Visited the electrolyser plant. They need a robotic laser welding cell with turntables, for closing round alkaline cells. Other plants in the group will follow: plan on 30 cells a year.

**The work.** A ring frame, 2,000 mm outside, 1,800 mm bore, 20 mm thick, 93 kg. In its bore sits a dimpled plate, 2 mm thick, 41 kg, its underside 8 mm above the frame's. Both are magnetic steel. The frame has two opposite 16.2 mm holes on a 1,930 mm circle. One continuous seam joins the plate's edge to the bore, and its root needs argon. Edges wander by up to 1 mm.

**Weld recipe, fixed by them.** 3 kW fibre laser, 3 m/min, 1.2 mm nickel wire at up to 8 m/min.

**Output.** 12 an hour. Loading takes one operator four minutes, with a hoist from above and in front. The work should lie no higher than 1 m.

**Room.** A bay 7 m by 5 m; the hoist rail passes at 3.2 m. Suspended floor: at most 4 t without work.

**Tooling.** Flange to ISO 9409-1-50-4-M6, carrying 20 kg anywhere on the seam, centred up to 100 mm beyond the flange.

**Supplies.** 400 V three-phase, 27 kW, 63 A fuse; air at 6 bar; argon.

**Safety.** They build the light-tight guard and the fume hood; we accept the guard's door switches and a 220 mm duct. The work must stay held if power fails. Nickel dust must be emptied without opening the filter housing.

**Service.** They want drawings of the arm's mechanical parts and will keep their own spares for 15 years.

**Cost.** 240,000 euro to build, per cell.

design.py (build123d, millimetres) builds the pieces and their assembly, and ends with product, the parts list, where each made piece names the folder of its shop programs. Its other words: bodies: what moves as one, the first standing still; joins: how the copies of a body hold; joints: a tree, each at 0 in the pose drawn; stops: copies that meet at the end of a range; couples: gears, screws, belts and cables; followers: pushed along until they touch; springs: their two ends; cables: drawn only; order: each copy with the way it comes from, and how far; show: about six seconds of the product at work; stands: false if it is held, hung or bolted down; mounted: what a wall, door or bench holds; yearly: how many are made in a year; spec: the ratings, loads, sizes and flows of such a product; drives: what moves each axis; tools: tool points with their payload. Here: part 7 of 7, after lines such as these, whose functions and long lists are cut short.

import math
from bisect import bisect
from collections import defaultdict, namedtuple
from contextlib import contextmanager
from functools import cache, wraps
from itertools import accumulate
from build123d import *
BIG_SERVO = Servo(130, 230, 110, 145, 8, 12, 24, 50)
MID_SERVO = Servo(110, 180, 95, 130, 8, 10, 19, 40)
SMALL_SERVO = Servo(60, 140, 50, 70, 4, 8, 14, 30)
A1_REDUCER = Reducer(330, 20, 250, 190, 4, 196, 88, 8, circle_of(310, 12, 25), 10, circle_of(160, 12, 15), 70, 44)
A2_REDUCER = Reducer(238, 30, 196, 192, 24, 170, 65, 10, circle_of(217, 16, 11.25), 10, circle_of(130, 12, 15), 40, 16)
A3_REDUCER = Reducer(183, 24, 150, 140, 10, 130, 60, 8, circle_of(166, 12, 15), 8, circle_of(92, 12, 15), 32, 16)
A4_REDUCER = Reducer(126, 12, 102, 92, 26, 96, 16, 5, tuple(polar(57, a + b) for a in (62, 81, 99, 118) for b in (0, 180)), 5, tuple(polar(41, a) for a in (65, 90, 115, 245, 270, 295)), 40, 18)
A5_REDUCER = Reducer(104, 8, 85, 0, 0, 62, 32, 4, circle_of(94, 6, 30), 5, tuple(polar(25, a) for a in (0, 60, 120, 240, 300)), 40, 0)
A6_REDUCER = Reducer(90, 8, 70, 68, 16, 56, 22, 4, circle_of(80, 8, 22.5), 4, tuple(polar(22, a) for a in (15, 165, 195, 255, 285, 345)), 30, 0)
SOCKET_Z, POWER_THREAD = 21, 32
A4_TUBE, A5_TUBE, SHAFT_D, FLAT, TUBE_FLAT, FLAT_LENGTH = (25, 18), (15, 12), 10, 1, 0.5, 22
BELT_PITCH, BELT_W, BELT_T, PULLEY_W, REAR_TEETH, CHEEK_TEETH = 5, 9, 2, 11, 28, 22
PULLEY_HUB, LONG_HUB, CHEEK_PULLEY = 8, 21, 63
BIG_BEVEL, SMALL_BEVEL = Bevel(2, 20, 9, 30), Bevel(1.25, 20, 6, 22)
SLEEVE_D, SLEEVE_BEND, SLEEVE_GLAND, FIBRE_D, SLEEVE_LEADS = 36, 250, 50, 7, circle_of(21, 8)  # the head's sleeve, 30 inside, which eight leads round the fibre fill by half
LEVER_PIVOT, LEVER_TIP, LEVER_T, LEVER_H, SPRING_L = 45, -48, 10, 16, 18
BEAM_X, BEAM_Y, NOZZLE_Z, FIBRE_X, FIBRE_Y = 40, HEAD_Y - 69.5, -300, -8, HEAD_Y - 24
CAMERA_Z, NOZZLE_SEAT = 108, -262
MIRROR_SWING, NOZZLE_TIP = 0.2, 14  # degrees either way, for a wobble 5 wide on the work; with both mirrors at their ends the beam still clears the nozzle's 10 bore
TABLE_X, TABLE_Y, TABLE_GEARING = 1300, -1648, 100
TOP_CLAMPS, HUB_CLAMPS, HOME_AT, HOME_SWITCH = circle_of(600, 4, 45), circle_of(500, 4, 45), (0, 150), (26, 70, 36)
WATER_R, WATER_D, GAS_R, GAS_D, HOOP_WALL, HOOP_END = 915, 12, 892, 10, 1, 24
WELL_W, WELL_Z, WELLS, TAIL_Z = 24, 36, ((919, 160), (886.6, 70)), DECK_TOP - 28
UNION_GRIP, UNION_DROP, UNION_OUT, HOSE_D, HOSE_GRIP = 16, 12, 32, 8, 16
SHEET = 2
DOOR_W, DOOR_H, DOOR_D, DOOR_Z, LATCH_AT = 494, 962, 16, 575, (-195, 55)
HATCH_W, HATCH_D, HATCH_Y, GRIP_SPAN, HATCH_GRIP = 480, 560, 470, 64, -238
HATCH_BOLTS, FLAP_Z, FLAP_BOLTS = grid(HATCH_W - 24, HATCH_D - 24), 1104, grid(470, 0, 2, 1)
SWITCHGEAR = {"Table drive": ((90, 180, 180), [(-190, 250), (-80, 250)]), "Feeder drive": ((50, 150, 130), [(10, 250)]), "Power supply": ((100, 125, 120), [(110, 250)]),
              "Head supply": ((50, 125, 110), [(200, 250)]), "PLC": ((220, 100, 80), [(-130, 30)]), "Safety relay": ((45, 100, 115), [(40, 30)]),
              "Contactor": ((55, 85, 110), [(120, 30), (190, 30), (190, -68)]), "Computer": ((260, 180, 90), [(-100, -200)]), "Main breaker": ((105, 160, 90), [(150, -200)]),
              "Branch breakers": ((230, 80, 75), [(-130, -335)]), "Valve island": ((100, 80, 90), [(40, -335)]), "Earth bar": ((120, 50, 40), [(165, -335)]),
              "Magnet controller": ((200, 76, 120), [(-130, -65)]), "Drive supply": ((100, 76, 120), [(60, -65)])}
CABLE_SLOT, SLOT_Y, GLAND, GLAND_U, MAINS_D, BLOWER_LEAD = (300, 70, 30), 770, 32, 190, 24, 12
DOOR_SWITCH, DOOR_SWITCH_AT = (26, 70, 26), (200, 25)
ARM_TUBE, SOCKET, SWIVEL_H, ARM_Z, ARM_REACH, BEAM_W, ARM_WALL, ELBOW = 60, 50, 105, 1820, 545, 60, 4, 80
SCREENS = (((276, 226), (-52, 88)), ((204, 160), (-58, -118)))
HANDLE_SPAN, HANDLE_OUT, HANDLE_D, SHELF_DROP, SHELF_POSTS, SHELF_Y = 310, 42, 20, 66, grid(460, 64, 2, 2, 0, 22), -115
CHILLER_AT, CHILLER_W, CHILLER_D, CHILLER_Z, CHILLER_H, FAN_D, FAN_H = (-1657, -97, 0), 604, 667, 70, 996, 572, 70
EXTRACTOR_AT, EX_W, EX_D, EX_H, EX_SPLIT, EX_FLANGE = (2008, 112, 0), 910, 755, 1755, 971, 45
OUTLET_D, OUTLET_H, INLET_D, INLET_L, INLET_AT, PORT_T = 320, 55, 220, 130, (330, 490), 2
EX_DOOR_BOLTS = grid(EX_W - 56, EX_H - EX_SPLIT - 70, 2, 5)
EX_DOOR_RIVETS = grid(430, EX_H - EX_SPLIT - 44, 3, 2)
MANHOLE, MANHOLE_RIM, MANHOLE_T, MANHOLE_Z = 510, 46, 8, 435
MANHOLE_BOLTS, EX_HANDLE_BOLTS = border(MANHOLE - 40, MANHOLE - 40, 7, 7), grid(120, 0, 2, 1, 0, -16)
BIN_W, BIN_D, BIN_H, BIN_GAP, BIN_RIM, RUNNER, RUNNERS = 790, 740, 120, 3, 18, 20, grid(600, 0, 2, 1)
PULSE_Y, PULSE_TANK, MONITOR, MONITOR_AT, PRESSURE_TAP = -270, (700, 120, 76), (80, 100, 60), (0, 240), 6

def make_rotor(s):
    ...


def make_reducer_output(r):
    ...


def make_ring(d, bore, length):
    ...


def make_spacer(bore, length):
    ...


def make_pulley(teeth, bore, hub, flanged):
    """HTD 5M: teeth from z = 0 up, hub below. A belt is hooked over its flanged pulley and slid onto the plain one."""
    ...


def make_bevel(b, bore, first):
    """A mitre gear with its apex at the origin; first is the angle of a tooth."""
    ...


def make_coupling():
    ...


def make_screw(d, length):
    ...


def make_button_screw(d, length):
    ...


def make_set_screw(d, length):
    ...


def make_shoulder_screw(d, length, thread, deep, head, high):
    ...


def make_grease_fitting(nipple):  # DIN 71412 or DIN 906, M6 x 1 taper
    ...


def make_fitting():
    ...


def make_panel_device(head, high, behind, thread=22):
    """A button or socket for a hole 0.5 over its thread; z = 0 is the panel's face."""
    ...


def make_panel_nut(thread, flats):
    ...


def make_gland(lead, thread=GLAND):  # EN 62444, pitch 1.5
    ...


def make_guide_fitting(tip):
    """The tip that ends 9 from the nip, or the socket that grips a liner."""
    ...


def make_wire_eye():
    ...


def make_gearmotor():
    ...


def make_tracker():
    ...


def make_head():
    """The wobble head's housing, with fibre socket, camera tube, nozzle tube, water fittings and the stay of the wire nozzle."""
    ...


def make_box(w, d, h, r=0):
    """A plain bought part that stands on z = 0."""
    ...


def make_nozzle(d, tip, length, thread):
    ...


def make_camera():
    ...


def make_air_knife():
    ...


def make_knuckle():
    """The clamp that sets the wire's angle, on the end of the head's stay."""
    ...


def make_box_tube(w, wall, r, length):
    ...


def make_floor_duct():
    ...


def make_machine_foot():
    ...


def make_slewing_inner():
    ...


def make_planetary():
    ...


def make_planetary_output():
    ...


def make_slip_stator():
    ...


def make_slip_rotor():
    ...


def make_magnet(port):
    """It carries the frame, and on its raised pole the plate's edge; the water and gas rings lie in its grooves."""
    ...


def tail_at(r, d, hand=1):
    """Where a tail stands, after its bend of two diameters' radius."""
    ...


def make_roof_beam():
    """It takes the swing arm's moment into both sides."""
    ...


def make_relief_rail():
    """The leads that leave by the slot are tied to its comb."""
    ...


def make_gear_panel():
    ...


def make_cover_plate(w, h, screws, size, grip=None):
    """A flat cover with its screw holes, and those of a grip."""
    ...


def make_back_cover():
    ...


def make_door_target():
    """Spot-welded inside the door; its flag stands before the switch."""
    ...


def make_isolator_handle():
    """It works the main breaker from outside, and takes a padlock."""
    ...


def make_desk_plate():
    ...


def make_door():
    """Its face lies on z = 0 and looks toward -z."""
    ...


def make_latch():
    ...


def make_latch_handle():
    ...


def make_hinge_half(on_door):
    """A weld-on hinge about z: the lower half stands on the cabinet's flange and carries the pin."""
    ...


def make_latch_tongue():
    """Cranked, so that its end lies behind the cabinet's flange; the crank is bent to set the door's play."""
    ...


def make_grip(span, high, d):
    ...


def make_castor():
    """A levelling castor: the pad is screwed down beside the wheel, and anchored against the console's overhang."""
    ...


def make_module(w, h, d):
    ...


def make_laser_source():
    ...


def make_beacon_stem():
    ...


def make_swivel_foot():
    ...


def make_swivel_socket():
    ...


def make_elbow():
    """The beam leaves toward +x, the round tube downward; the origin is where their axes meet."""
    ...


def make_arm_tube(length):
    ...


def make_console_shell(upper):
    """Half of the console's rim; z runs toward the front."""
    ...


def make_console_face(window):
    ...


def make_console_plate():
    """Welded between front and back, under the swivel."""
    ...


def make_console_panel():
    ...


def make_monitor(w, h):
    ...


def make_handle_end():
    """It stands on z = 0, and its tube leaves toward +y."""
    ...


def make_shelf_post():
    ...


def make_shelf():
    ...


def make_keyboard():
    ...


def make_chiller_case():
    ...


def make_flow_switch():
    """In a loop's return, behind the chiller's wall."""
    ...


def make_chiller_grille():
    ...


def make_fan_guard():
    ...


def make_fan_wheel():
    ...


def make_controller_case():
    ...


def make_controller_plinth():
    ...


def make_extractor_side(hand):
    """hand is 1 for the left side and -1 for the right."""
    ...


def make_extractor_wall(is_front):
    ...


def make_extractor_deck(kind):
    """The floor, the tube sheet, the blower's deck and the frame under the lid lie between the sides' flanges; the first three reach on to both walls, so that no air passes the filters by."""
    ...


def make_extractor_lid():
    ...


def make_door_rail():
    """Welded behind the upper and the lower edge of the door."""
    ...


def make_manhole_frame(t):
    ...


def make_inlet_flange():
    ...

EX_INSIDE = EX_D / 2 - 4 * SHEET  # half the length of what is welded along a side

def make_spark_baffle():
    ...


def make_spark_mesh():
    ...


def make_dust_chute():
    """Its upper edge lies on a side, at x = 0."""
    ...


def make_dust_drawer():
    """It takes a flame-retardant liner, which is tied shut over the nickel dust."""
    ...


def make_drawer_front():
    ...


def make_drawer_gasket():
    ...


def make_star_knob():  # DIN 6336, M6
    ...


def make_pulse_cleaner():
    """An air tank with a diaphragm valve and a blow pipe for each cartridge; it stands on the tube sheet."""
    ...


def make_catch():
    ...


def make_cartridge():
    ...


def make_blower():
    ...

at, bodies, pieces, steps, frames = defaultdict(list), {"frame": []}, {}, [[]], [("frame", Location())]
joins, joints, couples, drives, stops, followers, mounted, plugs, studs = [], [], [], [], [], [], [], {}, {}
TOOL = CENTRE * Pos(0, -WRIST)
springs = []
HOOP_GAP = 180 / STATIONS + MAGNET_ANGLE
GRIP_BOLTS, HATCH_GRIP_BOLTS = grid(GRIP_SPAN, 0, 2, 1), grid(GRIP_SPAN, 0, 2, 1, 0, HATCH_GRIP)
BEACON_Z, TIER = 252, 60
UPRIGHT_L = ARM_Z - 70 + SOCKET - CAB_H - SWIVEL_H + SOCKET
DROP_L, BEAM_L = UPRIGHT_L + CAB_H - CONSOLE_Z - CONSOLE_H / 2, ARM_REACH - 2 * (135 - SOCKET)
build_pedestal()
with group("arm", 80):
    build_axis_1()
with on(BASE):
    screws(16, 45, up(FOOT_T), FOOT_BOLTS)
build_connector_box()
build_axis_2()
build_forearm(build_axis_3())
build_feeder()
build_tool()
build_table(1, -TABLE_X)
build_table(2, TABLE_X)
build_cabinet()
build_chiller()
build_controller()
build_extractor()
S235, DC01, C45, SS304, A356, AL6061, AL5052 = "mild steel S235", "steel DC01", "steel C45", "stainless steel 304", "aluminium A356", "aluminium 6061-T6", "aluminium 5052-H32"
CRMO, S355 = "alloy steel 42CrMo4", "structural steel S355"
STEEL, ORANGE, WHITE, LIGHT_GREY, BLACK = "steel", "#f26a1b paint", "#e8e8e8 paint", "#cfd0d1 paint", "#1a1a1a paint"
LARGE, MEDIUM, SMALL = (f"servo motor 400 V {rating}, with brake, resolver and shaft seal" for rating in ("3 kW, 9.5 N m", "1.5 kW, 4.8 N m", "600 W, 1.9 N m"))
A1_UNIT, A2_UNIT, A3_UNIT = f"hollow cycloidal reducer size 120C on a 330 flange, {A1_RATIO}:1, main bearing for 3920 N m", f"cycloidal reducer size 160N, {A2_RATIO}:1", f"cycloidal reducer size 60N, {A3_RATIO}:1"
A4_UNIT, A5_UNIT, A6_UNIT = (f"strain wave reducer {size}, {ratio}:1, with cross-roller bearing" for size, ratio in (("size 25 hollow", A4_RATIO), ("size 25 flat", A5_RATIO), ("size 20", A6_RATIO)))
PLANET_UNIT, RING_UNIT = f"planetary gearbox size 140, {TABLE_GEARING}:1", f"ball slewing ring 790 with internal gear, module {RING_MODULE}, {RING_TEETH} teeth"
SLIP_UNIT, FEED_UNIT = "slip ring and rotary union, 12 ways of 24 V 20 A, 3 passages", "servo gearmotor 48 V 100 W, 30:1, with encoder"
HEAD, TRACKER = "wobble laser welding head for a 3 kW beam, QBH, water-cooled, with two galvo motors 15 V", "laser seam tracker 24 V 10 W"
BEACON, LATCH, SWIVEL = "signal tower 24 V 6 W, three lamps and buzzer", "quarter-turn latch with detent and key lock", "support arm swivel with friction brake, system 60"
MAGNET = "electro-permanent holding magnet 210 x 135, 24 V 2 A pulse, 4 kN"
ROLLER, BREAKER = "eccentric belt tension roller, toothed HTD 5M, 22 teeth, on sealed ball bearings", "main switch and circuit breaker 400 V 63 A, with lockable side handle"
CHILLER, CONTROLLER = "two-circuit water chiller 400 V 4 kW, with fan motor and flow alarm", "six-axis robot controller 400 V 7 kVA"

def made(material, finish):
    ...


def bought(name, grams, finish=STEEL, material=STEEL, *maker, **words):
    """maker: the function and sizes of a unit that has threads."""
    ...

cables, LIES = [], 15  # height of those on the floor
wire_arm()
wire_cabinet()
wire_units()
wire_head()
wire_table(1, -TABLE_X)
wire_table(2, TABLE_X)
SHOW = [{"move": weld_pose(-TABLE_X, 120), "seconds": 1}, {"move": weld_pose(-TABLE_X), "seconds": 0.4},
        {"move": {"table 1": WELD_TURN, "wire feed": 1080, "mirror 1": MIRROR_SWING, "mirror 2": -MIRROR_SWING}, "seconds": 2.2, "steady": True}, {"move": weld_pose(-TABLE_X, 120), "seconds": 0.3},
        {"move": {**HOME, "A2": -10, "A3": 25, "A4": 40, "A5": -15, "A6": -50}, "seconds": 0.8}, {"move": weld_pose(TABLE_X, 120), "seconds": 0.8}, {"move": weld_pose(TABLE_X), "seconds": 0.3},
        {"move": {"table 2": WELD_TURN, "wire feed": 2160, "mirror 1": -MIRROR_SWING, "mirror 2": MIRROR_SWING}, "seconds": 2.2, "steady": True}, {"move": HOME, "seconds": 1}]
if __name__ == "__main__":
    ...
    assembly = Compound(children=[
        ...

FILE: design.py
        *[p * make_roof_beam() for p in at["Roof beam"]],  # Roof beam
        *[p * make_console_plate() for p in at["Console plate"]],  # Console plate
        *[p * make_gear_panel() for p in at["Gear panel"]],  # Gear panel
        *[p * make_module(*SWITCHGEAR["Table drive"][0]) for p in at["Table drive"]],  # Table drive
        *[p * make_module(*SWITCHGEAR["Feeder drive"][0]) for p in at["Feeder drive"]],  # Feeder drive
        *[p * make_module(*SWITCHGEAR["Power supply"][0]) for p in at["Power supply"]],  # Power supply
        *[p * make_module(*SWITCHGEAR["Head supply"][0]) for p in at["Head supply"]],  # Head supply
        *[p * make_module(*SWITCHGEAR["PLC"][0]) for p in at["PLC"]],  # PLC
        *[p * make_module(*SWITCHGEAR["Safety relay"][0]) for p in at["Safety relay"]],  # Safety relay
        *[p * make_module(*SWITCHGEAR["Contactor"][0]) for p in at["Contactor"]],  # Contactor
        *[p * make_module(*SWITCHGEAR["Computer"][0]) for p in at["Computer"]],  # Computer
        *[p * make_module(*SWITCHGEAR["Main breaker"][0]) for p in at["Main breaker"]],  # Main breaker
        *[p * make_module(*SWITCHGEAR["Branch breakers"][0]) for p in at["Branch breakers"]],  # Branch breakers
        *[p * make_module(*SWITCHGEAR["Valve island"][0]) for p in at["Valve island"]],  # Valve island
        *[p * make_module(*SWITCHGEAR["Earth bar"][0]) for p in at["Earth bar"]],  # Earth bar
        *[p * make_module(*SWITCHGEAR["Magnet controller"][0]) for p in at["Magnet controller"]],  # Magnet controller
        *[p * make_module(*SWITCHGEAR["Drive supply"][0]) for p in at["Drive supply"]],  # Drive supply
        *[p * make_isolator_handle() for p in at["Isolator handle"]],  # Isolator handle
        *[p * make_panel_device(28, 24, 30) for p in at["Guard socket"]],  # Guard socket
        *[p * make_gland(SLEEVE_D, SLEEVE_GLAND) for p in at["Sleeve gland"]],  # Sleeve gland
        *[p * make_panel_nut(SLEEVE_GLAND, 60) for p in at["Sleeve gland nut"]],  # Sleeve gland nut
        *[p * make_floor_duct() for p in at["Floor duct"]],  # Floor duct
        *[p * make_laser_source() for p in at["Laser source"]],  # Laser source
        *[p * make_desk_plate() for p in at["Desk plate"]],  # Desk plate
        *[p * make_panel_device(29, 10, 44) for p in at["White button"]],  # White button
        *[p * make_panel_device(30, 16, 44) for p in at["Black button"]],  # Black button
        *[p * make_panel_device(30, 14, 44) for p in at["Green button"]],  # Green button
        *[p * make_panel_device(30, 13, 44) for p in at["Red button"]],  # Red button
        *[p * make_panel_device(56, 26, 48) for p in at["Stop button"]],  # Stop button
        *[p * make_beacon_stem() for p in at["Beacon stem"]],  # Beacon stem
        *[p * make_ring(62, 12, TIER) for p in at["Beacon green"]],  # Beacon green
        *[p * make_ring(62, 12, TIER) for p in at["Beacon yellow"]],  # Beacon yellow
        *[p * make_ring(62, 12, TIER) for p in at["Beacon red"]],  # Beacon red
        *[p * make_ring(62, 0, TIER) for p in at["Beacon cap"]],  # Beacon cap
        *[p * make_door() for p in at["Door"]],  # Door
        *[p * make_door_target() for p in at["Door target"]],  # Door target
        *[p * make_latch() for p in at["Latch"]],  # Latch
        *[p * make_latch_handle() for p in at["Latch handle"]],  # Latch handle
        *[p * make_latch_tongue() for p in at["Latch tongue"]],  # Latch tongue
        *[p * make_hinge_half(False) for p in at["Hinge pin"]],  # Hinge pin
        *[p * make_hinge_half(True) for p in at["Hinge socket"]],  # Hinge socket
        *[p * make_cover_plate(DOOR_W, 70, tuple(FLAP_BOLTS), 4, tuple(GRIP_BOLTS)) for p in at["Flap"]],  # Flap
        *[p * make_cover_plate(HATCH_W, HATCH_D, tuple(HATCH_BOLTS), 4, tuple(HATCH_GRIP_BOLTS)) for p in at["Hatch"]],  # Hatch
        *[p * make_back_cover() for p in at["Back cover"]],  # Back cover
        *[p * make_grip(GRIP_SPAN, 22, 12) for p in at["Grip"]],  # Grip
        *[p * make_swivel_foot() for p in at["Swivel foot"]],  # Swivel foot
        *[p * make_swivel_socket() for p in at["Swivel socket"]],  # Swivel socket
        *[p * make_elbow() for p in at["Elbow"]],  # Elbow
        *[p * make_arm_tube(UPRIGHT_L) for p in at["Upright"]],  # Upright
        *[p * make_arm_tube(DROP_L) for p in at["Drop tube"]],  # Drop tube
        *[p * make_box_tube(BEAM_W, ARM_WALL, 2 * ARM_WALL, BEAM_L) for p in at["Beam"]],  # Beam
        *[p * make_console_shell(True) for p in at["Upper shell"]],  # Upper shell
        *[p * make_console_shell(False) for p in at["Lower shell"]],  # Lower shell
        *[p * make_console_face(True) for p in at["Console front"]],  # Console front
        *[p * make_console_face(False) for p in at["Console back"]],  # Console back
        *[p * make_console_panel() for p in at["Console panel"]],  # Console panel
        *[p * make_monitor(*SCREENS[0][0]) for p in at["Large monitor"]],  # Large monitor
        *[p * make_box(SCREENS[0][0][0] - 35, SCREENS[0][0][1] - 35, 2) for p in at["Large screen"]],  # Large screen
        *[p * make_monitor(*SCREENS[1][0]) for p in at["Small monitor"]],  # Small monitor
        *[p * make_box(SCREENS[1][0][0] - 35, SCREENS[1][0][1] - 35, 2) for p in at["Small screen"]],  # Small screen
        *[p * make_handle_end() for p in at["Handle end"]],  # Handle end
        *[p * make_ring(HANDLE_D, HANDLE_D - 3, HANDLE_SPAN - 24) for p in at["Handle tube"]],  # Handle tube
        *[p * make_shelf_post() for p in at["Shelf post"]],  # Shelf post
        *[p * make_shelf() for p in at["Shelf"]],  # Shelf
        *[p * make_keyboard() for p in at["Keyboard"]],  # Keyboard
        *[p * make_chiller_case() for p in at["Chiller"]],  # Chiller
        *[p * make_chiller_grille() for p in at["Chiller grille"]],  # Chiller grille
        *[p * make_box(84, 28, 4, 4) for p in at["Chiller grip"]],  # Chiller grip
        *[p * make_ring(64, 0, CHILLER_Z) for p in at["Chiller castor"]],  # Chiller castor
        *[p * make_fan_guard() for p in at["Fan guard"]],  # Fan guard
        *[p * make_fan_wheel() for p in at["Fan wheel"]],  # Fan wheel
        *[p * make_ring(220, 0, 380) for p in at["Compressor"]],  # Compressor
        *[p * make_box(280, 400, 420, 30) for p in at["Water tank"]],  # Water tank
        *[p * make_box(180, 120, 170, 30) for p in at["Pump"]],  # Pump
        *[p * make_flow_switch() for p in at["Flow switch"]],  # Flow switch
        *[p * make_panel_device(28, 24, 14.5) for p in at["Alarm socket"]],  # Alarm socket
        *[p * make_controller_case() for p in at["Controller"]],  # Controller
        *[p * make_controller_plinth() for p in at["Controller plinth"]],  # Controller plinth
        *[p * make_box(126, 648, 3) for p in at["Controller panel"]],  # Controller panel
        *[p * make_box(50, 210, 10, 6) for p in at["Controller lock"]],  # Controller lock
        *[p * make_box(64, 64, 30, 10) for p in at["Mains switch"]],  # Mains switch
        *[p * make_ring(56, 0, 34) for p in at["Controller stop"]],  # Controller stop
        *[p * make_ring(36, 0, 16) for p in at["Controller key"]],  # Controller key
        *[p * make_box(84, 100, 6, 6) for p in at["Controller flap"]],  # Controller flap
        *[p * make_box(520, 420, 260, 4) for p in at["Drive unit"]],  # Drive unit
        *[p * make_extractor_side(1) for p in at["Extractor left side"]],  # Extractor left side
        *[p * make_extractor_side(-1) for p in at["Extractor right side"]],  # Extractor right side
        *[p * make_extractor_wall(True) for p in at["Extractor front"]],  # Extractor front
        *[p * make_extractor_wall(False) for p in at["Extractor back"]],  # Extractor back
        *[p * make_extractor_deck("floor") for p in at["Extractor floor"]],  # Extractor floor
        *[p * make_extractor_deck("tube sheet") for p in at["Tube sheet"]],  # Tube sheet
        *[p * make_extractor_deck("blower") for p in at["Blower deck"]],  # Blower deck
        *[p * make_extractor_deck("frame") for p in at["Lid frame"]],  # Lid frame
        *[p * make_door_rail() for p in at["Door rail"]],  # Door rail
        *[p * make_ring(INLET_D, INLET_D - 2 * PORT_T, INLET_L) for p in at["Inlet"]],  # Inlet
        *[p * make_ring(OUTLET_D, OUTLET_D - 2 * PORT_T, OUTLET_H) for p in at["Outlet"]],  # Outlet
        *[p * make_extractor_lid() for p in at["Extractor lid"]],  # Extractor lid
        *[p * make_cover_plate(EX_W - 8, EX_H - EX_SPLIT - 4, tuple(EX_DOOR_BOLTS + EX_DOOR_RIVETS), 5, tuple(EX_HANDLE_BOLTS)) for p in at["Extractor door"]],  # Extractor door
        *[p * make_grip(120, 34, 10) for p in at["Extractor handle"]],  # Extractor handle
        *[p * make_cover_plate(MANHOLE, MANHOLE, tuple(MANHOLE_BOLTS), 5) for p in at["Manhole cover"]],  # Manhole cover
        *[p * make_manhole_frame(MANHOLE_T) for p in at["Manhole frame"]],  # Manhole frame
        *[p * make_catch() for p in at["Catch"]],  # Catch
        *[p * make_cartridge() for p in at["Cartridge"]],  # Cartridge
        *[p * make_blower() for p in at["Blower"]],  # Blower
        *[p * make_inlet_flange() for p in at["Inlet flange"]],  # Inlet flange
        *[p * make_spark_baffle() for p in at["Spark baffle"]],  # Spark baffle
        *[p * make_spark_mesh() for p in at["Spark mesh"]],  # Spark mesh
        *[p * make_dust_chute() for p in at["Dust chute"]],  # Dust chute
        *[p * make_box_tube(RUNNER, SHEET, 2 * SHEET, 2 * EX_INSIDE) for p in at["Drawer runner"]],  # Drawer runner
        *[p * make_dust_drawer() for p in at["Dust drawer"]],  # Dust drawer
        *[p * make_drawer_front() for p in at["Drawer front"]],  # Drawer front
        *[p * make_drawer_gasket() for p in at["Drawer gasket"]],  # Drawer gasket
        *[p * make_star_knob() for p in at["Star knob"]],  # Star knob
        *[p * make_pulse_cleaner() for p in at["Pulse cleaner"]],  # Pulse cleaner
        *[p * make_module(*MONITOR) for p in at["Filter monitor"]],  # Filter monitor
        *[p * make_gland(HOSE_D) for p in at["Small gland"]],  # Small gland
        *[p * make_button_screw(4, 8) for p in at["Button screw M4x8"]],  # Button screw M4x8
        *[p * make_button_screw(4, 12) for p in at["Button screw M4x12"]],  # Button screw M4x12
        *[p * make_button_screw(5, 8) for p in at["Button screw M5x8"]],  # Button screw M5x8
        *[p * make_button_screw(5, 16) for p in at["Button screw M5x16"]],  # Button screw M5x16
        *[p * make_button_screw(6, 20) for p in at["Button screw M6x20"]],  # Button screw M6x20
        *[p * make_button_screw(8, 16) for p in at["Button screw M8x16"]],  # Button screw M8x16
        *[p * make_screw(3, 5) for p in at["Screw M3x5"]],  # Screw M3x5
        *[p * make_screw(3, 30) for p in at["Screw M3x30"]],  # Screw M3x30
        *[p * make_screw(4, 8) for p in at["Screw M4x8"]],  # Screw M4x8
        *[p * make_screw(4, 10) for p in at["Screw M4x10"]],  # Screw M4x10
        *[p * make_screw(4, 12) for p in at["Screw M4x12"]],  # Screw M4x12
        *[p * make_screw(4, 14) for p in at["Screw M4x14"]],  # Screw M4x14
        *[p * make_screw(4, 16) for p in at["Screw M4x16"]],  # Screw M4x16
        *[p * make_screw(4, 20) for p in at["Screw M4x20"]],  # Screw M4x20
        *[p * make_screw(4, 30) for p in at["Screw M4x30"]],  # Screw M4x30
        *[p * make_screw(4, 60) for p in at["Screw M4x60"]],  # Screw M4x60
        *[p * make_screw(5, 16) for p in at["Screw M5x16"]],  # Screw M5x16
        *[p * make_screw(5, 20) for p in at["Screw M5x20"]],  # Screw M5x20
        *[p * make_screw(5, 25) for p in at["Screw M5x25"]],  # Screw M5x25
        *[p * make_screw(5, 40) for p in at["Screw M5x40"]],  # Screw M5x40
        *[p * make_screw(5, 45) for p in at["Screw M5x45"]],  # Screw M5x45
        *[p * make_screw(5, 65) for p in at["Screw M5x65"]],  # Screw M5x65
        *[p * make_screw(6, 12) for p in at["Screw M6x12"]],  # Screw M6x12
        *[p * make_screw(6, 16) for p in at["Screw M6x16"]],  # Screw M6x16
        *[p * make_screw(6, 20) for p in at["Screw M6x20"]],  # Screw M6x20
        *[p * make_screw(6, 25) for p in at["Screw M6x25"]],  # Screw M6x25
        *[p * make_screw(6, 35) for p in at["Screw M6x35"]],  # Screw M6x35
        *[p * make_screw(6, 45) for p in at["Screw M6x45"]],  # Screw M6x45
        *[p * make_screw(6, 50) for p in at["Screw M6x50"]],  # Screw M6x50
        *[p * make_screw(6, 130) for p in at["Screw M6x130"]],  # Screw M6x130
        *[p * make_screw(8, 20) for p in at["Screw M8x20"]],  # Screw M8x20
        *[p * make_screw(8, 25) for p in at["Screw M8x25"]],  # Screw M8x25
        *[p * make_screw(8, 30) for p in at["Screw M8x30"]],  # Screw M8x30
        *[p * make_screw(8, 35) for p in at["Screw M8x35"]],  # Screw M8x35
        *[p * make_screw(8, 40) for p in at["Screw M8x40"]],  # Screw M8x40
        *[p * make_screw(8, 50) for p in at["Screw M8x50"]],  # Screw M8x50
        *[p * make_screw(8, 60) for p in at["Screw M8x60"]],  # Screw M8x60
        *[p * make_screw(8, 100) for p in at["Screw M8x100"]],  # Screw M8x100
        *[p * make_screw(10, 20) for p in at["Screw M10x20"]],  # Screw M10x20
        *[p * make_screw(10, 25) for p in at["Screw M10x25"]],  # Screw M10x25
        *[p * make_screw(10, 35) for p in at["Screw M10x35"]],  # Screw M10x35
        *[p * make_screw(10, 40) for p in at["Screw M10x40"]],  # Screw M10x40
        *[p * make_screw(10, 50) for p in at["Screw M10x50"]],  # Screw M10x50
        *[p * make_screw(10, 55) for p in at["Screw M10x55"]],  # Screw M10x55
        *[p * make_screw(12, 40) for p in at["Screw M12x40"]],  # Screw M12x40
        *[p * make_screw(12, 45) for p in at["Screw M12x45"]],  # Screw M12x45
        *[p * make_screw(12, 65) for p in at["Screw M12x65"]],  # Screw M12x65
        *[p * make_screw(16, 45) for p in at["Screw M16x45"]],  # Screw M16x45
        *[p * make_set_screw(4, 5) for p in at["Set screw M4x5"]],  # Set screw M4x5
        *[p * make_set_screw(4, 6) for p in at["Set screw M4x6"]],  # Set screw M4x6
        *[p * make_set_screw(8, 10) for p in at["Set screw M8x10"]],  # Set screw M8x10
        *[p * make_spacer(SHAFT_D, 2) for p in at["Spacer 10x2"]],  # Spacer 10x2
        *[p * make_spacer(SHAFT_D, 4) for p in at["Spacer 10x4"]],  # Spacer 10x4

        *[p * make_spacer(SHAFT_D, 9) for p in at["Spacer 10x9"]],  # Spacer 10x9
        *[p * make_spacer(SHAFT_D, 10) for p in at["Spacer 10x10"]],  # Spacer 10x10
        *[p * make_spacer(SHAFT_D, 18) for p in at["Spacer 10x18"]],  # Spacer 10x18
        *[p * make_spacer(SHAFT_D, 23) for p in at["Spacer 10x23"]],  # Spacer 10x23
        *[p * make_spacer(A5_TUBE[0], 19) for p in at["Spacer 15x19"]],  # Spacer 15x19
    ])

pieces |= {
    "Pedestal foot": made(S235, WHITE),
    "Pedestal column": made(S235, WHITE),
    "Pedestal top": made(S235, WHITE),
    "Machine foot": bought("levelling mount 110, M24, with two holes for the floor", 2400, "black rubber", STEEL, make_machine_foot),
    "Base": made("cast iron", "#505254 paint"),
    "Column": made(A356, ORANGE),
    "Link arm": made(A356, ORANGE),
    "Arm housing": made(A356, ORANGE),
    "Forearm": made(A356, ORANGE),
    "Wrist housing": made(A356, ORANGE),
    "Swing frame": made(A356, ORANGE),
    "Wrist cover": made("PA12", ORANGE),
    "Motor plate": made(AL6061, ORANGE),
    "Motor slide": made(AL6061, "aluminium"),
    "Retainer": made(DC01, "zinc steel"),
    "Trunnion retainer": made(DC01, "zinc steel"),
    "Bearing sleeve": made(AL6061, "aluminium"),
    "Motor spacer": made(AL6061, "aluminium"),
    "Stop finger": made(S355, "blackened steel"),
    "Trailing stop": made(S355, "blackened steel"),
    "Stop yoke": made(S355, "blackened steel"),
    "Stop rod": made(CRMO, "blackened steel"),
    "A1 buffer": bought("polyurethane ring buffer 40 x 16.5 x 50, 90 Shore A", 62, "black rubber", "TPU"),
    "Harness grommet": bought("split strain-relief grommet 25, one lead", 6, "black rubber", "rubber NBR"),
    "Lead grommet": bought("split strain-relief grommet 25, four leads", 7, "black rubber", "rubber NBR"),
    "A2 stop plate": made(S355, "blackened steel"),
    "A3 stop plate": made(S355, "blackened steel"),
    "A2 stop block": made(S355, "blackened steel"),
    "A3 stop block": made(S355, "blackened steel"),
    "A2 buffer": bought("polyurethane buffer block 38 x 28 x 60, 95 Shore A", 77, "black rubber", "TPU"),
    "A3 buffer": bought("polyurethane buffer block 58 x 22 x 18, 95 Shore A", 28, "black rubber", "TPU"),
    "Grease nipple": bought("grease nipple DIN 71412 M6x1, taper", 3, "zinc steel", STEEL, make_grease_fitting, True),
    "Grease plug": bought("taper plug DIN 906 M6x1", 1, "zinc steel", STEEL, make_grease_fitting, False),
    "Sealing cap": bought("sealing end cap for a 16 bore", 2, "black rubber", "rubber NBR"),
    "Connector box": made("PA12", "#505254 paint"),
    "Resolver board": made("FR4", "green plastic"),
    "Insert": {"bought": "INSERT M3x4"},
    "Motor socket": bought("keyed circular socket, 26 poles, 400 V 25 A, motors and brakes", 160, "zinc steel", "zinc", make_panel_device, 40, 26, 20, POWER_THREAD),
    "Data socket": bought("keyed circular socket M23, 17 poles, data and 24 V", 80, "zinc steel", "zinc", make_panel_device, 28, 24, 30),
    "Panel nut": bought("panel nut M22x1", 8, "zinc steel", STEEL, make_panel_nut, 22, 27),
    "Gland nut": bought("lock nut M32x1.5", 20, "brass", "brass", make_panel_nut, GLAND, 41),
    "Blower gland": bought("cable gland M32x1.5 with reducing insert", 45, "grey plastic", "PA6", make_gland, BLOWER_LEAD),
    "Cable gland": bought("cable gland M32x1.5 with cord grip", 45, "grey plastic", "PA6", make_gland, MAINS_D),
    "Relief rail": bought("strain relief comb rail 290", 210, "grey plastic", "PA6", make_relief_rail),
    "Earth stud": bought("weld-on earth stud M6, with nut and ring terminal", 9, "zinc steel", S235),
    "Service cap": bought("rubber blanking plug for a 140 hole", 55, "black rubber", "rubber EPDM"),
    "Tube plug": bought("solder plug for 10 x 1 copper tube", 4, "copper", "copper"),
    "Hatch gasket": bought("sealing strip 46 x 2.5, punched on fitting", 260, "black rubber", "rubber EPDM"),
    "A5 bush": bought("oil-filled sintered bronze bush 15 x 18 x 10", 5, "bronze", "bronze"),
    "A6 bush": bought("oil-filled sintered bronze bush 10 x 12 x 10", 2.3, "bronze", "bronze"),
    "Window grommet": bought("edge grommet strip for 3 mm sheet, short", 25, "black rubber", "rubber EPDM"),
    "Slot grommet": bought("edge grommet strip for 3 mm sheet", 35, "black rubber", "rubber EPDM"),
    "Door switch": bought("inductive safety switch 24 V, two channels, assured range 8 mm", 70, "yellow plastic", "PC", make_module, *DOOR_SWITCH),
    "Clinch nut M4": {"bought": "CLINCH M4"},
    "Clinch nut M5": {"bought": "CLINCH M5"},
    "Clinch nut M6": {"bought": "CLINCH M6"},
    "Washer M6": {"bought": "ISO7089 M6"},
    "Tall conduit clamp": bought("conduit holder NW29, tall", 40, BLACK, "PA6"),
    "Low conduit clamp": bought("conduit holder NW29, low", 35, BLACK, "PA6"),
    "Large servo": bought(LARGE, 8300, BLACK, "aluminium"),
    "Large rotor": bought(LARGE, 3400, STEEL, STEEL, make_rotor, BIG_SERVO),
    "Large brake": bought(LARGE, 1100),
    "Large resolver": bought(LARGE, 200),
    "Large O-ring": bought(LARGE, 1.4, "black rubber", "rubber NBR"),
    "Medium servo": bought(MEDIUM, 4300, BLACK, "aluminium"),
    "Medium rotor": bought(MEDIUM, 1900, STEEL, STEEL, make_rotor, MID_SERVO),
    "Medium brake": bought(MEDIUM, 650),
    "Medium resolver": bought(MEDIUM, 150),
    "Medium O-ring": bought(MEDIUM, 1.2, "black rubber", "rubber NBR"),
    "Small servo": bought(SMALL, 1200, BLACK, "aluminium"),
    "Small rotor": bought(SMALL, 500),
    "Small brake": bought(SMALL, 220),
    "Small resolver": bought(SMALL, 30),
    "A1 seal": bought("shaft seal 50x65x8", 20, "black rubber", "rubber NBR"),
    "A1 reducer": bought(A1_UNIT, 16000, BLACK),
    "A1 reducer output": bought(A1_UNIT, 15000, STEEL, STEEL, make_reducer_output, A1_REDUCER),
    "A1 centre gear": bought(A1_UNIT, 4000),
    "A1 pinion": bought("input pinion, module 2, 30 teeth, hardened, bore 24", 1200),
    "A2 reducer": bought(A2_UNIT, 9500, BLACK),
    "A2 reducer output": bought(A2_UNIT, 11700, BLACK, STEEL, make_reducer_output, A2_REDUCER),
    "A2 O-ring": bought(A2_UNIT, 2.3, "black rubber", "rubber NBR"),
    "A2 input gear": bought(A2_UNIT, 800),
    "A3 reducer": bought(A3_UNIT, 3600, BLACK),
    "A3 reducer output": bought(A3_UNIT, 4900, BLACK, STEEL, make_reducer_output, A3_REDUCER),
    "A3 O-ring": bought(A3_UNIT, 1.7, "black rubber", "rubber NBR"),
    "A3 input gear": bought(A3_UNIT, 550),
    "A4 reducer": bought(A4_UNIT, 700, ORANGE),
    "A4 reducer output": bought(A4_UNIT, 1100, STEEL, STEEL, make_reducer_output, A4_REDUCER),
    "A4 O-ring": bought(A4_UNIT, 1.1, "black rubber", "rubber NBR"),
    "A4 wave generator": bought(A4_UNIT, 220),
    "A5 reducer": bought(A5_UNIT, 650),
    "A5 reducer output": bought(A5_UNIT, 480, STEEL, STEEL, make_reducer_output, A5_REDUCER),
    "A5 wave generator": bought(A5_UNIT, 190),
    "A6 reducer": bought(A6_UNIT, 450, ORANGE),
    "A6 reducer output": bought(A6_UNIT, 430, STEEL, STEEL, make_reducer_output, A6_REDUCER),
    "A6 O-ring": bought(A6_UNIT, 0.8, "black rubber", "rubber NBR"),
    "A6 wave generator": bought(A6_UNIT, 130),
    "A4 shaft": made(C45, STEEL),
    "A5 shaft": made(C45, STEEL),
    "A6 shaft": made(C45, STEEL),
    "Cross shaft": made(C45, STEEL),
    "A6 input shaft": made(C45, STEEL),
    "Trunnion": made(C45, "blackened steel"),
    "Tool flange": made(C45, "blackened steel"),
    "Dowel 4": {"bought": "ISO2338 4x14"},
    "Dowel 6": {"bought": "ISO2338 6x20"},
    "Dowel 8": {"bought": "ISO2338 8x26"},
    "Dowel 10": {"bought": "ISO2338 10x32"},
    "Dowel 16": {"bought": "ISO2338 16x50"},
    "Large bevel": bought("mitre gear, module 2, 20 teeth, hardened, D-bore 15", 90, STEEL, STEEL, make_bevel, BIG_BEVEL, A5_TUBE[0], 0),
    "Large mating bevel": bought("mitre gear, module 2, 20 teeth, hardened, D-bore 10", 95, STEEL, STEEL, make_bevel, BIG_BEVEL, SHAFT_D, 180 / BIG_BEVEL.teeth),
    "Small bevel": bought("mitre gear, module 1.25, 20 teeth, hardened, D-bore 10", 28, STEEL, STEEL, make_bevel, SMALL_BEVEL, SHAFT_D, 0),
    "Small mating bevel": bought("mating mitre gear, module 1.25, 20 teeth, hardened, D-bore 10", 28, STEEL, STEEL, make_bevel, SMALL_BEVEL, SHAFT_D, 180 / SMALL_BEVEL.teeth),
    "A4 pulley": bought("pulley HTD 5M, 28 teeth, D-bore 25", 40, "aluminium", "aluminium", make_pulley, REAR_TEETH, A4_TUBE[0], PULLEY_HUB, True),
    "A5 pulley": bought("pulley HTD 5M, 28 teeth, D-bore 15", 45, "aluminium", "aluminium", make_pulley, REAR_TEETH, A5_TUBE[0], PULLEY_HUB, True),
    "Motor pulley": bought("pulley HTD 5M, 28 teeth, bore 14, keyed, without flanges", 45, "aluminium", "aluminium", make_pulley, REAR_TEETH, SMALL_SERVO.shaft, PULLEY_HUB, False),
    "Long motor pulley": bought("pulley HTD 5M, 28 teeth, bore 14, keyed, long hub, without flanges", 55, "aluminium", "aluminium", make_pulley, REAR_TEETH, SMALL_SERVO.shaft, LONG_HUB, False),
    "Cheek pulley": bought("pulley HTD 5M, 22 teeth, D-bore 10", 30, "aluminium", "aluminium", make_pulley, CHEEK_TEETH, SHAFT_D, PULLEY_HUB, True),
    "Plain cheek pulley": bought("pulley HTD 5M, 22 teeth, D-bore 10, without flanges", 27, "aluminium", "aluminium", make_pulley, CHEEK_TEETH, SHAFT_D, PULLEY_HUB, False),
    "Roller hub": bought(ROLLER, 17),
    "Tension roller": bought(ROLLER, 24, "aluminium", "aluminium"),
    "Rear belt": bought("toothed belt HTD 300-5M-9, rear", 10, "black rubber", "rubber CR"),
    "Cheek belt": bought("toothed belt HTD 305-5M-9", 10, "black rubber", "rubber CR"),
    "Coupling": bought("shaft coupling 14 keyed to 10 with flat", 90, STEEL, STEEL, make_coupling),
    "Bearing 6800 inner ring": {"bought": "BEARING 6800"},
    "Bearing 6800 outer ring": {"bought": "BEARING 6800"},
    "Bearing 6802 inner ring": {"bought": "BEARING 6802"},
    "Bearing 6802 outer ring": {"bought": "BEARING 6802"},
    "Bearing 6805 inner ring": {"bought": "BEARING 6805"},
    "Bearing 6805 outer ring": {"bought": "BEARING 6805"},
    "Bearing 6200 inner ring": {"bought": "BEARING 6200"},
    "Bearing 6200 outer ring": {"bought": "BEARING 6200"},
    "Bearing 3200 inner ring": bought("double-row angular-contact ball bearing 3200-2RS", 14),
    "Bearing 3200 outer ring": bought("double-row angular-contact ball bearing 3200-2RS", 37),
    "Bearing 6008 inner ring": bought("deep-groove ball bearing 6008-2RS", 60),
    "Bearing 6008 outer ring": bought("deep-groove ball bearing 6008-2RS", 135),
    "Feeder plate": made(AL6061, "aluminium"),
    "Post": made(AL6061, "aluminium"),
    "Post cap": made(AL6061, "aluminium"),
    "Hose holder": made(AL6061, "aluminium"),
    "Sleeve insert": bought("split rubber insert 46 for a 36 sleeve", 55, "black rubber", "rubber EPDM"),
    "Spool post": made(AL6061, "aluminium"),
    "Hanger": made(AL6061, "aluminium"),
    "Spool case": made(AL5052, WHITE),
    "Spool axle": made(AL6061, "aluminium"),
    "Spool": bought("wire spool D300 on its brake hub, 1.2 mm nickel wire", 5800, "grey plastic", "PS"),
    "Spool lid": made("PA12", WHITE),
    "Gearmotor": bought(FEED_UNIT, 1100, "aluminium", "aluminium", make_gearmotor),
    "Gearmotor shaft": bought(FEED_UNIT, 100),
    "Gearmotor end": bought(FEED_UNIT, 800, BLACK, "aluminium"),
    "Drive wheel": made(CRMO, STEEL),
    "Wire guide": made(AL6061, "aluminium"),
    "Guide tip": bought("wire guide tip M5 for 1.2 mm wire", 7, "brass", "brass", make_guide_fitting, True),
    "Liner socket": bought("push-in socket M5 for a 4 mm liner", 6, "brass", "brass", make_guide_fitting, False),
    "Wire eye": bought("flared wire inlet M22x1, with socket for a 4 mm liner", 12, BLACK, "acetal (POM)", make_wire_eye),
    "Lever": made(AL6061, "aluminium"),
    "Idler shim": bought("shim washer DIN 988 10x16x1.2", 1.2),
    "Shoulder screw": bought("shoulder screw ISO 7379 8x10, M6", 11, "blackened steel", STEEL, make_shoulder_screw, 8, LEVER_T, 6, 9.5, 13, 5.5),
    "Lever spring": made("spring steel", STEEL),
    "Tool plate": made(AL6061, "aluminium"),
    "Tool rib": made(AL6061, "aluminium"),
    "Centring ring": made(C45, "blackened steel"),
    "Sleeve clamp": bought("sleeve clamp 36, with strain relief", 45, BLACK, "PA6"),
    "Head plate": made(AL6061, "aluminium"),
    "Tracker arm": made(AL6061, "aluminium"),
    "Tracker block": made(AL6061, "aluminium"),
    "Standoff": bought("spacer sleeve 16 x 6.6 x 75", 34, "aluminium", "aluminium"),
    "Seam tracker": bought(TRACKER, 1100, "#a82a22 paint", "aluminium", make_tracker),
    "Tracker shield": bought(TRACKER, 250, "#b3ae8c paint", "aluminium"),
    "Head": bought(HEAD, 2600, "aluminium", "aluminium", make_head),
    "Knuckle": bought("wire nozzle holder, adjustable", 200, "#8f9193 paint", "aluminium", make_knuckle),
    "Wire nozzle": bought("wire nozzle M12 for 1.2 mm wire", 110, "brass", "brass", make_nozzle, 24, 6, 72, 12),
    "Gas nozzle": bought("coaxial gas nozzle M24, bore 10", 70, "copper", "copper", make_nozzle, 30, NOZZLE_TIP, NOZZLE_SEAT - NOZZLE_Z, 24),
    "Camera": bought("process camera 24 V, C-mount", 220, BLACK, "aluminium", make_camera),
    "Air knife": bought("cross-jet air knife for a 30 mm nozzle tube", 180, BLACK, "aluminium", make_air_knife),
    "Head bezel": bought(HEAD, 110, "#d0502e paint", "aluminium"),
    "Head display": bought(HEAD, 25, "#0a0a0a plastic", "glass"),
    "Lens drawer": bought("cover-slide drawer", 25, "#d0502e paint", "aluminium"),
    "Long galvo": bought(HEAD, 130),
    "Short galvo": bought(HEAD, 80),
    "Mirror": bought(HEAD, 12, "chrome", "glass"),
    "Floor plate": made(S235, LIGHT_GREY),
    "Shim": made(S235, LIGHT_GREY),
    "Base flange": made(S235, LIGHT_GREY),
    "Table post": made(S235, LIGHT_GREY),
    "Cover post": made(S235, LIGHT_GREY),
    "Side panel": made(S235, LIGHT_GREY),
    "Top plate": made(S235, LIGHT_GREY),
    "Cable plate": made(S235, LIGHT_GREY),
    "Drive cover": made(DC01, LIGHT_GREY),
    "Slip ring": bought(SLIP_UNIT, 2200, "aluminium", "aluminium", make_slip_stator),
    "Slip ring rotor": bought(SLIP_UNIT, 3000, STEEL, STEEL, make_slip_rotor),
    "Driver bush": bought("bonded rubber bush 14 x 29 with steel core, for M5", 10, "black rubber", "rubber NBR"),
    "Home switch": bought("inductive proximity switch 24 V, range 8 mm", 80, "grey plastic", "PC", make_module, *HOME_SWITCH),
    "Planetary": bought(PLANET_UNIT, 7500, BLACK, STEEL, make_planetary),
    "Planetary output": bought(PLANET_UNIT, 5000, STEEL, STEEL, make_planetary_output),
    "Planetary input": bought(PLANET_UNIT, 500),
    "Table pinion": made(CRMO, STEEL),
    "Pinion washer": bought("shaft end washer 10.5 x 50 x 4", 60),
    "Slewing ring": bought(RING_UNIT, 37000),
    "Ring gear": bought(RING_UNIT, 42000, STEEL, STEEL, make_slewing_inner),
    "Hub plate": made(S235, LIGHT_GREY),
    "Spoke": made(S235, LIGHT_GREY),
    "Deck sector": made(SS304, "stainless steel"),
    "Magnet": bought(MAGNET, 13000, "#eceef2 paint", STEEL, make_magnet, False),
    "Magnet with port": bought(MAGNET + ", with gas port", 13000, "#eceef2 paint", STEEL, make_magnet, True),
    "Hose fitting": bought("push-in fitting M10", 22, "brass", "brass", make_fitting),
    "Locating pin": made(CRMO, STEEL),
    "Diamond pin": made(CRMO, STEEL),
    "Pin washer": bought("heavy washer DIN 7349 M8", 9, "zinc steel"),
    "Backing segment": made(AL6061, "#1a1a1a anodised"),
    "Feed segment": made(AL6061, "#1a1a1a anodised"),
    "Short rest": made(AL6061, "aluminium"),
    "Tall rest": made(AL6061, "aluminium"),
    "Manifold": bought("valve manifold for water and gas, two solenoid valves 24 V 5 W", 600, "aluminium", "aluminium"),
    "Water ring": made("copper", "copper"),
    "Gas ring": made("copper", "copper"),
    "Water union": bought("elbow union, compression 12 to push-in 10, 16 bar", 58, "brass", "brass"),
    "Gas union": bought("elbow union, compression 10 to push-in 8, 16 bar", 50, "brass", "brass"),
    "Work frame": bought("electrolyser cell frame 2000 x 1800 x 20, the work", 93000, "stainless steel", STEEL, prop=True),
    "Work plate": bought("electrolyser nipple plate 1800 x 2, the work", 41000, "stainless steel", STEEL, prop=True),
    "Cabinet floor": made(DC01, WHITE),
    "Castor": bought("levelling castor 100, 250 kg, with two holes for the floor", 700, "#404244 paint", "aluminium", make_castor),
    "Left side": made(DC01, WHITE),
    "Right side": made(DC01, WHITE),
    "Cabinet roof": made(DC01, WHITE),
    "Roof beam": made(S235, WHITE),
    "Console plate": made(AL5052, WHITE),
    "Gear panel": made(DC01, WHITE),
    "Table drive": bought("servo drive 400 V, 5 A, 15 A peak, safe torque off, brake output", 2600, "grey plastic", "PC", make_module, *SWITCHGEAR["Table drive"][0]),
    "Feeder drive": bought("servo drive 48 V, 4 A, 12 A peak", 800, "grey plastic", "PC", make_module, *SWITCHGEAR["Feeder drive"][0]),
    "Power supply": bought("power supply 24 V 20 A, fused outputs", 1900, "aluminium", "aluminium", make_module, *SWITCHGEAR["Power supply"][0]),
    "Head supply": bought("scanner controller and supply, 15 V 5 A", 700, "aluminium", "aluminium", make_module, *SWITCHGEAR["Head supply"][0]),
    "PLC": bought("PLC 24 V, 32 inputs, 32 outputs, analogue output, fieldbus", 900, "grey plastic", "PC", make_module, *SWITCHGEAR["PLC"][0]),
    "Safety relay": bought("safety relay 24 V, four two-channel inputs, five outputs", 350, "yellow plastic", "PC", make_module, *SWITCHGEAR["Safety relay"][0]),
    "Contactor": bought("contactor 400 V 40 A, coil 24 V", 600, "grey plastic", "PC", make_module, *SWITCHGEAR["Contactor"][0]),
    "Computer": bought("industrial computer 24 V 60 W", 3200, BLACK, "aluminium", make_module, *SWITCHGEAR["Computer"][0]),
    "Main breaker": bought(BREAKER, 1500, "grey plastic", "PC", make_module, *SWITCHGEAR["Main breaker"][0]),
    "Branch breakers": bought("row of circuit breakers 400 V, 4 to 20 A, one a load", 2200, "grey plastic", "PC", make_module, *SWITCHGEAR["Branch breakers"][0]),
    "Valve island": bought("valve island for argon and air, with regulators, two solenoid valves 24 V 5 W", 900, "aluminium", "aluminium", make_module, *SWITCHGEAR["Valve island"][0]),
    "Earth bar": bought("earth terminal bar, 12 ways", 260, "brass", "brass", make_module, *SWITCHGEAR["Earth bar"][0]),
    "Magnet controller": bought("controller for electro-permanent magnets, 400 V in, two reversing outputs 24 V 20 A pulse", 2400, "aluminium", "aluminium", make_module, *SWITCHGEAR["Magnet controller"][0]),
    "Drive supply": bought("power supply 400 V in, fused, 48 V 5 A with 12 A peak and 24 V 5 A", 1200, "aluminium", "aluminium", make_module, *SWITCHGEAR["Drive supply"][0]),
    "Isolator handle": bought(BREAKER, 160, "#c0281e plastic", "PC", make_isolator_handle),
    "Guard socket": bought("keyed circular socket M23, 12 poles, 24 V, for the guard's door switches", 80, "zinc steel", "zinc", make_panel_device, 28, 24, 30),
    "Sleeve gland": bought("split cable gland M50x1.5 for a 36 sleeve", 95, "grey plastic", "PA6", make_gland, SLEEVE_D, SLEEVE_GLAND),
    "Sleeve gland nut": bought("lock nut M50x1.5", 48, "brass", "brass", make_panel_nut, SLEEVE_GLAND, 60),
    "Floor duct": bought("tread-proof steel floor duct 60 x 56, 600 long, with four holes for the floor", 2100, "zinc steel"),
    "Laser source": bought("fibre laser source 3 kW, 400 V 10 kW, 19 inch, water-cooled", 55000, "#707274 paint", STEEL, make_laser_source),
    "Desk plate": made(SS304, "stainless steel"),
    "White button": bought("push button 22 mm, white, 24 V", 45, "white plastic", "PC", make_panel_device, 29, 10, 44),
    "Black button": bought("selector switch 22 mm, black, 24 V", 50, BLACK, "PC", make_panel_device, 30, 16, 44),
    "Green button": bought("push button 22 mm, green, 24 V", 45, "#2f6a22 plastic", "PC", make_panel_device, 30, 14, 44),
    "Red button": bought("push button 22 mm, red, 24 V", 45, "#b8421c plastic", "PC", make_panel_device, 30, 13, 44),
    "Stop button": bought("emergency stop button 22 mm, two break contacts, 24 V", 80, "#d9a08e plastic", "PC", make_panel_device, 56, 26, 48),
    "Beacon stem": bought(BEACON, 350, BLACK, "PC", make_beacon_stem),
    "Beacon green": bought(BEACON, 70, "#7ee020 plastic", "PC"),
    "Beacon yellow": bought(BEACON, 70, "#f4e010 plastic", "PC"),
    "Beacon red": bought(BEACON, 70, "#e01810 plastic", "PC"),
    "Beacon cap": bought(BEACON, 90, BLACK, "PC"),
    "Door": made(DC01, "#9c9ea0 paint"),
    "Door target": made(DC01, "#9c9ea0 paint"),
    "Latch": bought(LATCH, 40, BLACK, "zinc", make_latch),
    "Latch handle": bought(LATCH, 120, BLACK, "zinc", make_latch_handle),
    "Latch tongue": made(DC01, "zinc steel"),
    "Hinge pin": bought("weld-on hinge 80", 80, WHITE, S235),
    "Hinge socket": bought("weld-on hinge 80", 45, WHITE, S235),
    "Flap": made(DC01, WHITE),
    "Hatch": made(DC01, WHITE),
    "Back cover": made(DC01, WHITE),
    "Grip": bought("bow handle 64, M4", 25, BLACK, "PA6", make_grip, GRIP_SPAN, 22, 12),
    "Swivel foot": bought(SWIVEL, 650, WHITE, "aluminium", make_swivel_foot),
    "Swivel socket": bought(SWIVEL, 500, WHITE, "aluminium", make_swivel_socket),
    "Elbow": bought("support arm elbow 90, system 60", 1300, WHITE, "aluminium", make_elbow),
    "Upright": made(SS304, "stainless steel"),
    "Drop tube": made(SS304, "stainless steel"),
    "Beam": made(S235, "#7c7e80 paint"),
    "Upper shell": made(AL5052, WHITE),
    "Lower shell": made(AL5052, WHITE),
    "Console front": made(AL5052, WHITE),
    "Console back": made(AL5052, WHITE),
    "Console panel": made(AL5052, LIGHT_GREY),
    "Large monitor": bought("panel monitor 12 inch, 24 V 20 W", 1900, "#8e9092 paint", "aluminium", make_monitor, *SCREENS[0][0]),
    "Large screen": bought("panel monitor 12 inch, 24 V 20 W", 240, "#0a0a0a plastic", "glass"),
    "Small monitor": bought("touch panel 8 inch, 24 V 10 W", 900, "#8e9092 paint", "aluminium", make_monitor, *SCREENS[1][0]),
    "Small screen": bought("touch panel 8 inch, 24 V 10 W", 110, "#0a0a0a plastic", "glass"),
    "Handle end": bought("tubular handle 310, M6", 50, BLACK, "PA6", make_handle_end),
    "Handle tube": bought("tubular handle 310, M6", 70, "aluminium", "aluminium"),
    "Shelf post": made(AL6061, "aluminium"),
    "Shelf": made(AL5052, WHITE),
    "Keyboard": bought("wireless industrial keyboard with touch pad", 700, "#141414 plastic", "ABS", make_keyboard),
    "Chiller": bought(CHILLER, 52000, LIGHT_GREY),
    "Chiller grille": bought(CHILLER, 3000, "#8a8c8e paint"),
    "Chiller grip": bought(CHILLER, 20, BLACK, "ABS"),
    "Chiller castor": bought(CHILLER, 400, "#404244 paint"),
    "Fan guard": bought(CHILLER, 7000, WHITE),
    "Fan wheel": bought(CHILLER, 1800, "#a4a6a8 paint", "aluminium"),
    "Compressor": bought(CHILLER, 32000, BLACK),
    "Water tank": bought(CHILLER, 12000, "stainless steel", "stainless steel"),
    "Pump": bought(CHILLER, 7500, "stainless steel", "stainless steel"),
    "Flow switch": bought(CHILLER, 180, "brass", "brass"),
    "Alarm socket": bought(CHILLER, 60, "zinc steel", "zinc"),
    "Controller": bought(CONTROLLER, 85000, LIGHT_GREY),
    "Controller plinth": bought(CONTROLLER, 20000, "#9c9ea0 paint"),
    "Controller panel": bought(CONTROLLER, 1200, "#8a8c8e paint"),
    "Controller lock": bought(CONTROLLER, 300, "#a4a6a8 paint", "zinc"),
    "Mains switch": bought(CONTROLLER, 150, "#c0281e plastic", "PC"),
    "Controller stop": bought(CONTROLLER, 80, "#c0281e plastic", "PC"),
    "Controller key": bought(CONTROLLER, 50, "white plastic", "PC"),
    "Controller flap": bought(CONTROLLER, 50, "#a4a6a8 paint", "PC"),
    "Drive unit": bought(CONTROLLER, 42000, "aluminium", "aluminium"),
    "Extractor left side": made(DC01, LIGHT_GREY),
    "Extractor right side": made(DC01, LIGHT_GREY),
    "Extractor front": made(DC01, LIGHT_GREY),
    "Extractor back": made(DC01, LIGHT_GREY),
    "Extractor floor": made(DC01, LIGHT_GREY),
    "Tube sheet": made(DC01, LIGHT_GREY),
    "Blower deck": made(DC01, LIGHT_GREY),
    "Lid frame": made(DC01, LIGHT_GREY),
    "Door rail": made(DC01, LIGHT_GREY),
    "Inlet": made(S235, LIGHT_GREY),
    "Outlet": made(S235, LIGHT_GREY),
    "Extractor lid": made(DC01, LIGHT_GREY),
    "Extractor door": made(DC01, LIGHT_GREY),
    "Extractor handle": bought("bow handle 120, M4", 90, "stainless steel", "stainless steel", make_grip, 120, 34, 10),
    "Manhole cover": made(DC01, LIGHT_GREY),
    "Manhole frame": made(S235, LIGHT_GREY),
    "Catch": bought("cable and hose cleat 52", 25, "zinc steel"),
    "Cartridge": bought("filter cartridge 325 x 330, flanged, flame-retardant", 3200, "white plastic", "PET"),
    "Blower": bought("radial blower 400 V 3 kW, 2500 m3/h", 46000, "#303234 paint"),
    "Inlet flange": made(S235, LIGHT_GREY),
    "Spark baffle": made(DC01, LIGHT_GREY),
    "Spark mesh": bought("spark arrestor panel 660 x 220 x 10, knitted stainless wire in a frame", 1300, "stainless steel", "stainless steel"),
    "Dust chute": made(DC01, LIGHT_GREY),
    "Drawer runner": made(S235, LIGHT_GREY),
    "Dust drawer": made(DC01, LIGHT_GREY),
    "Drawer front": made(DC01, LIGHT_GREY),
    "Drawer gasket": bought("self-adhesive sealing strip 2.5 thick, cut and punched on fitting", 110, "black rubber", "rubber EPDM"),
    "Star knob": bought("star knob DIN 6336 32, M6x16", 18, BLACK, STEEL, make_star_knob),
    "Pulse cleaner": bought("pulse-jet cleaner, 5 litre air tank for 6 bar, two diaphragm valves 24 V 12 W, with blow pipes", 7500, "aluminium", "aluminium", make_pulse_cleaner),
    "Filter monitor": bought("pulse timer with differential pressure switch, 24 V 3 W", 350, "grey plastic", "PC", make_module, *MONITOR),
    "Small gland": bought("cable gland M32x1.5 with insert for 8", 45, "grey plastic", "PA6", make_gland, HOSE_D),
}

for name, entry in pieces.items():
    if "bought" not in entry:
        entry["folder"] = name.lower().replace(" ", "_")


def water_ring_mouth(x, hand):
    return list((Pos(x, TABLE_Y, TAIL_Z - UNION_DROP) * Rot(0, 0, HOOP_GAP) * Pos(*tail_at(WATER_R, WATER_D, hand)) * Pos(2 - UNION_OUT, 0)).position)


flows = [{"of": "water", "bar": 3, "in": water_ring_mouth(x, 1), "out": water_ring_mouth(x, -1), "bore": 8} for x in (-TABLE_X, TABLE_X)]

# The light-tight guard with its interlocked doors, and the extractor's duct and hood, are built on site and left out
product = {
    "name": "Two-station laser welding cell", "yearly": 30, "pieces": pieces, "bodies": bodies, "joins": joins, "joints": joints, "couples": couples, "drives": drives,
    "stops": stops, "followers": followers, "springs": springs, "cables": cables, "order": steps[0], "show": SHOW, "stands": False, "mounted": mounted,
    "tools": [{"on": "Tool flange-1", "at": list(TOOL.position), "payload_kg": 20}],
    "spec": {"grams": 3130000, "volts": 400, "watts": 27000, "flows": flows},
}
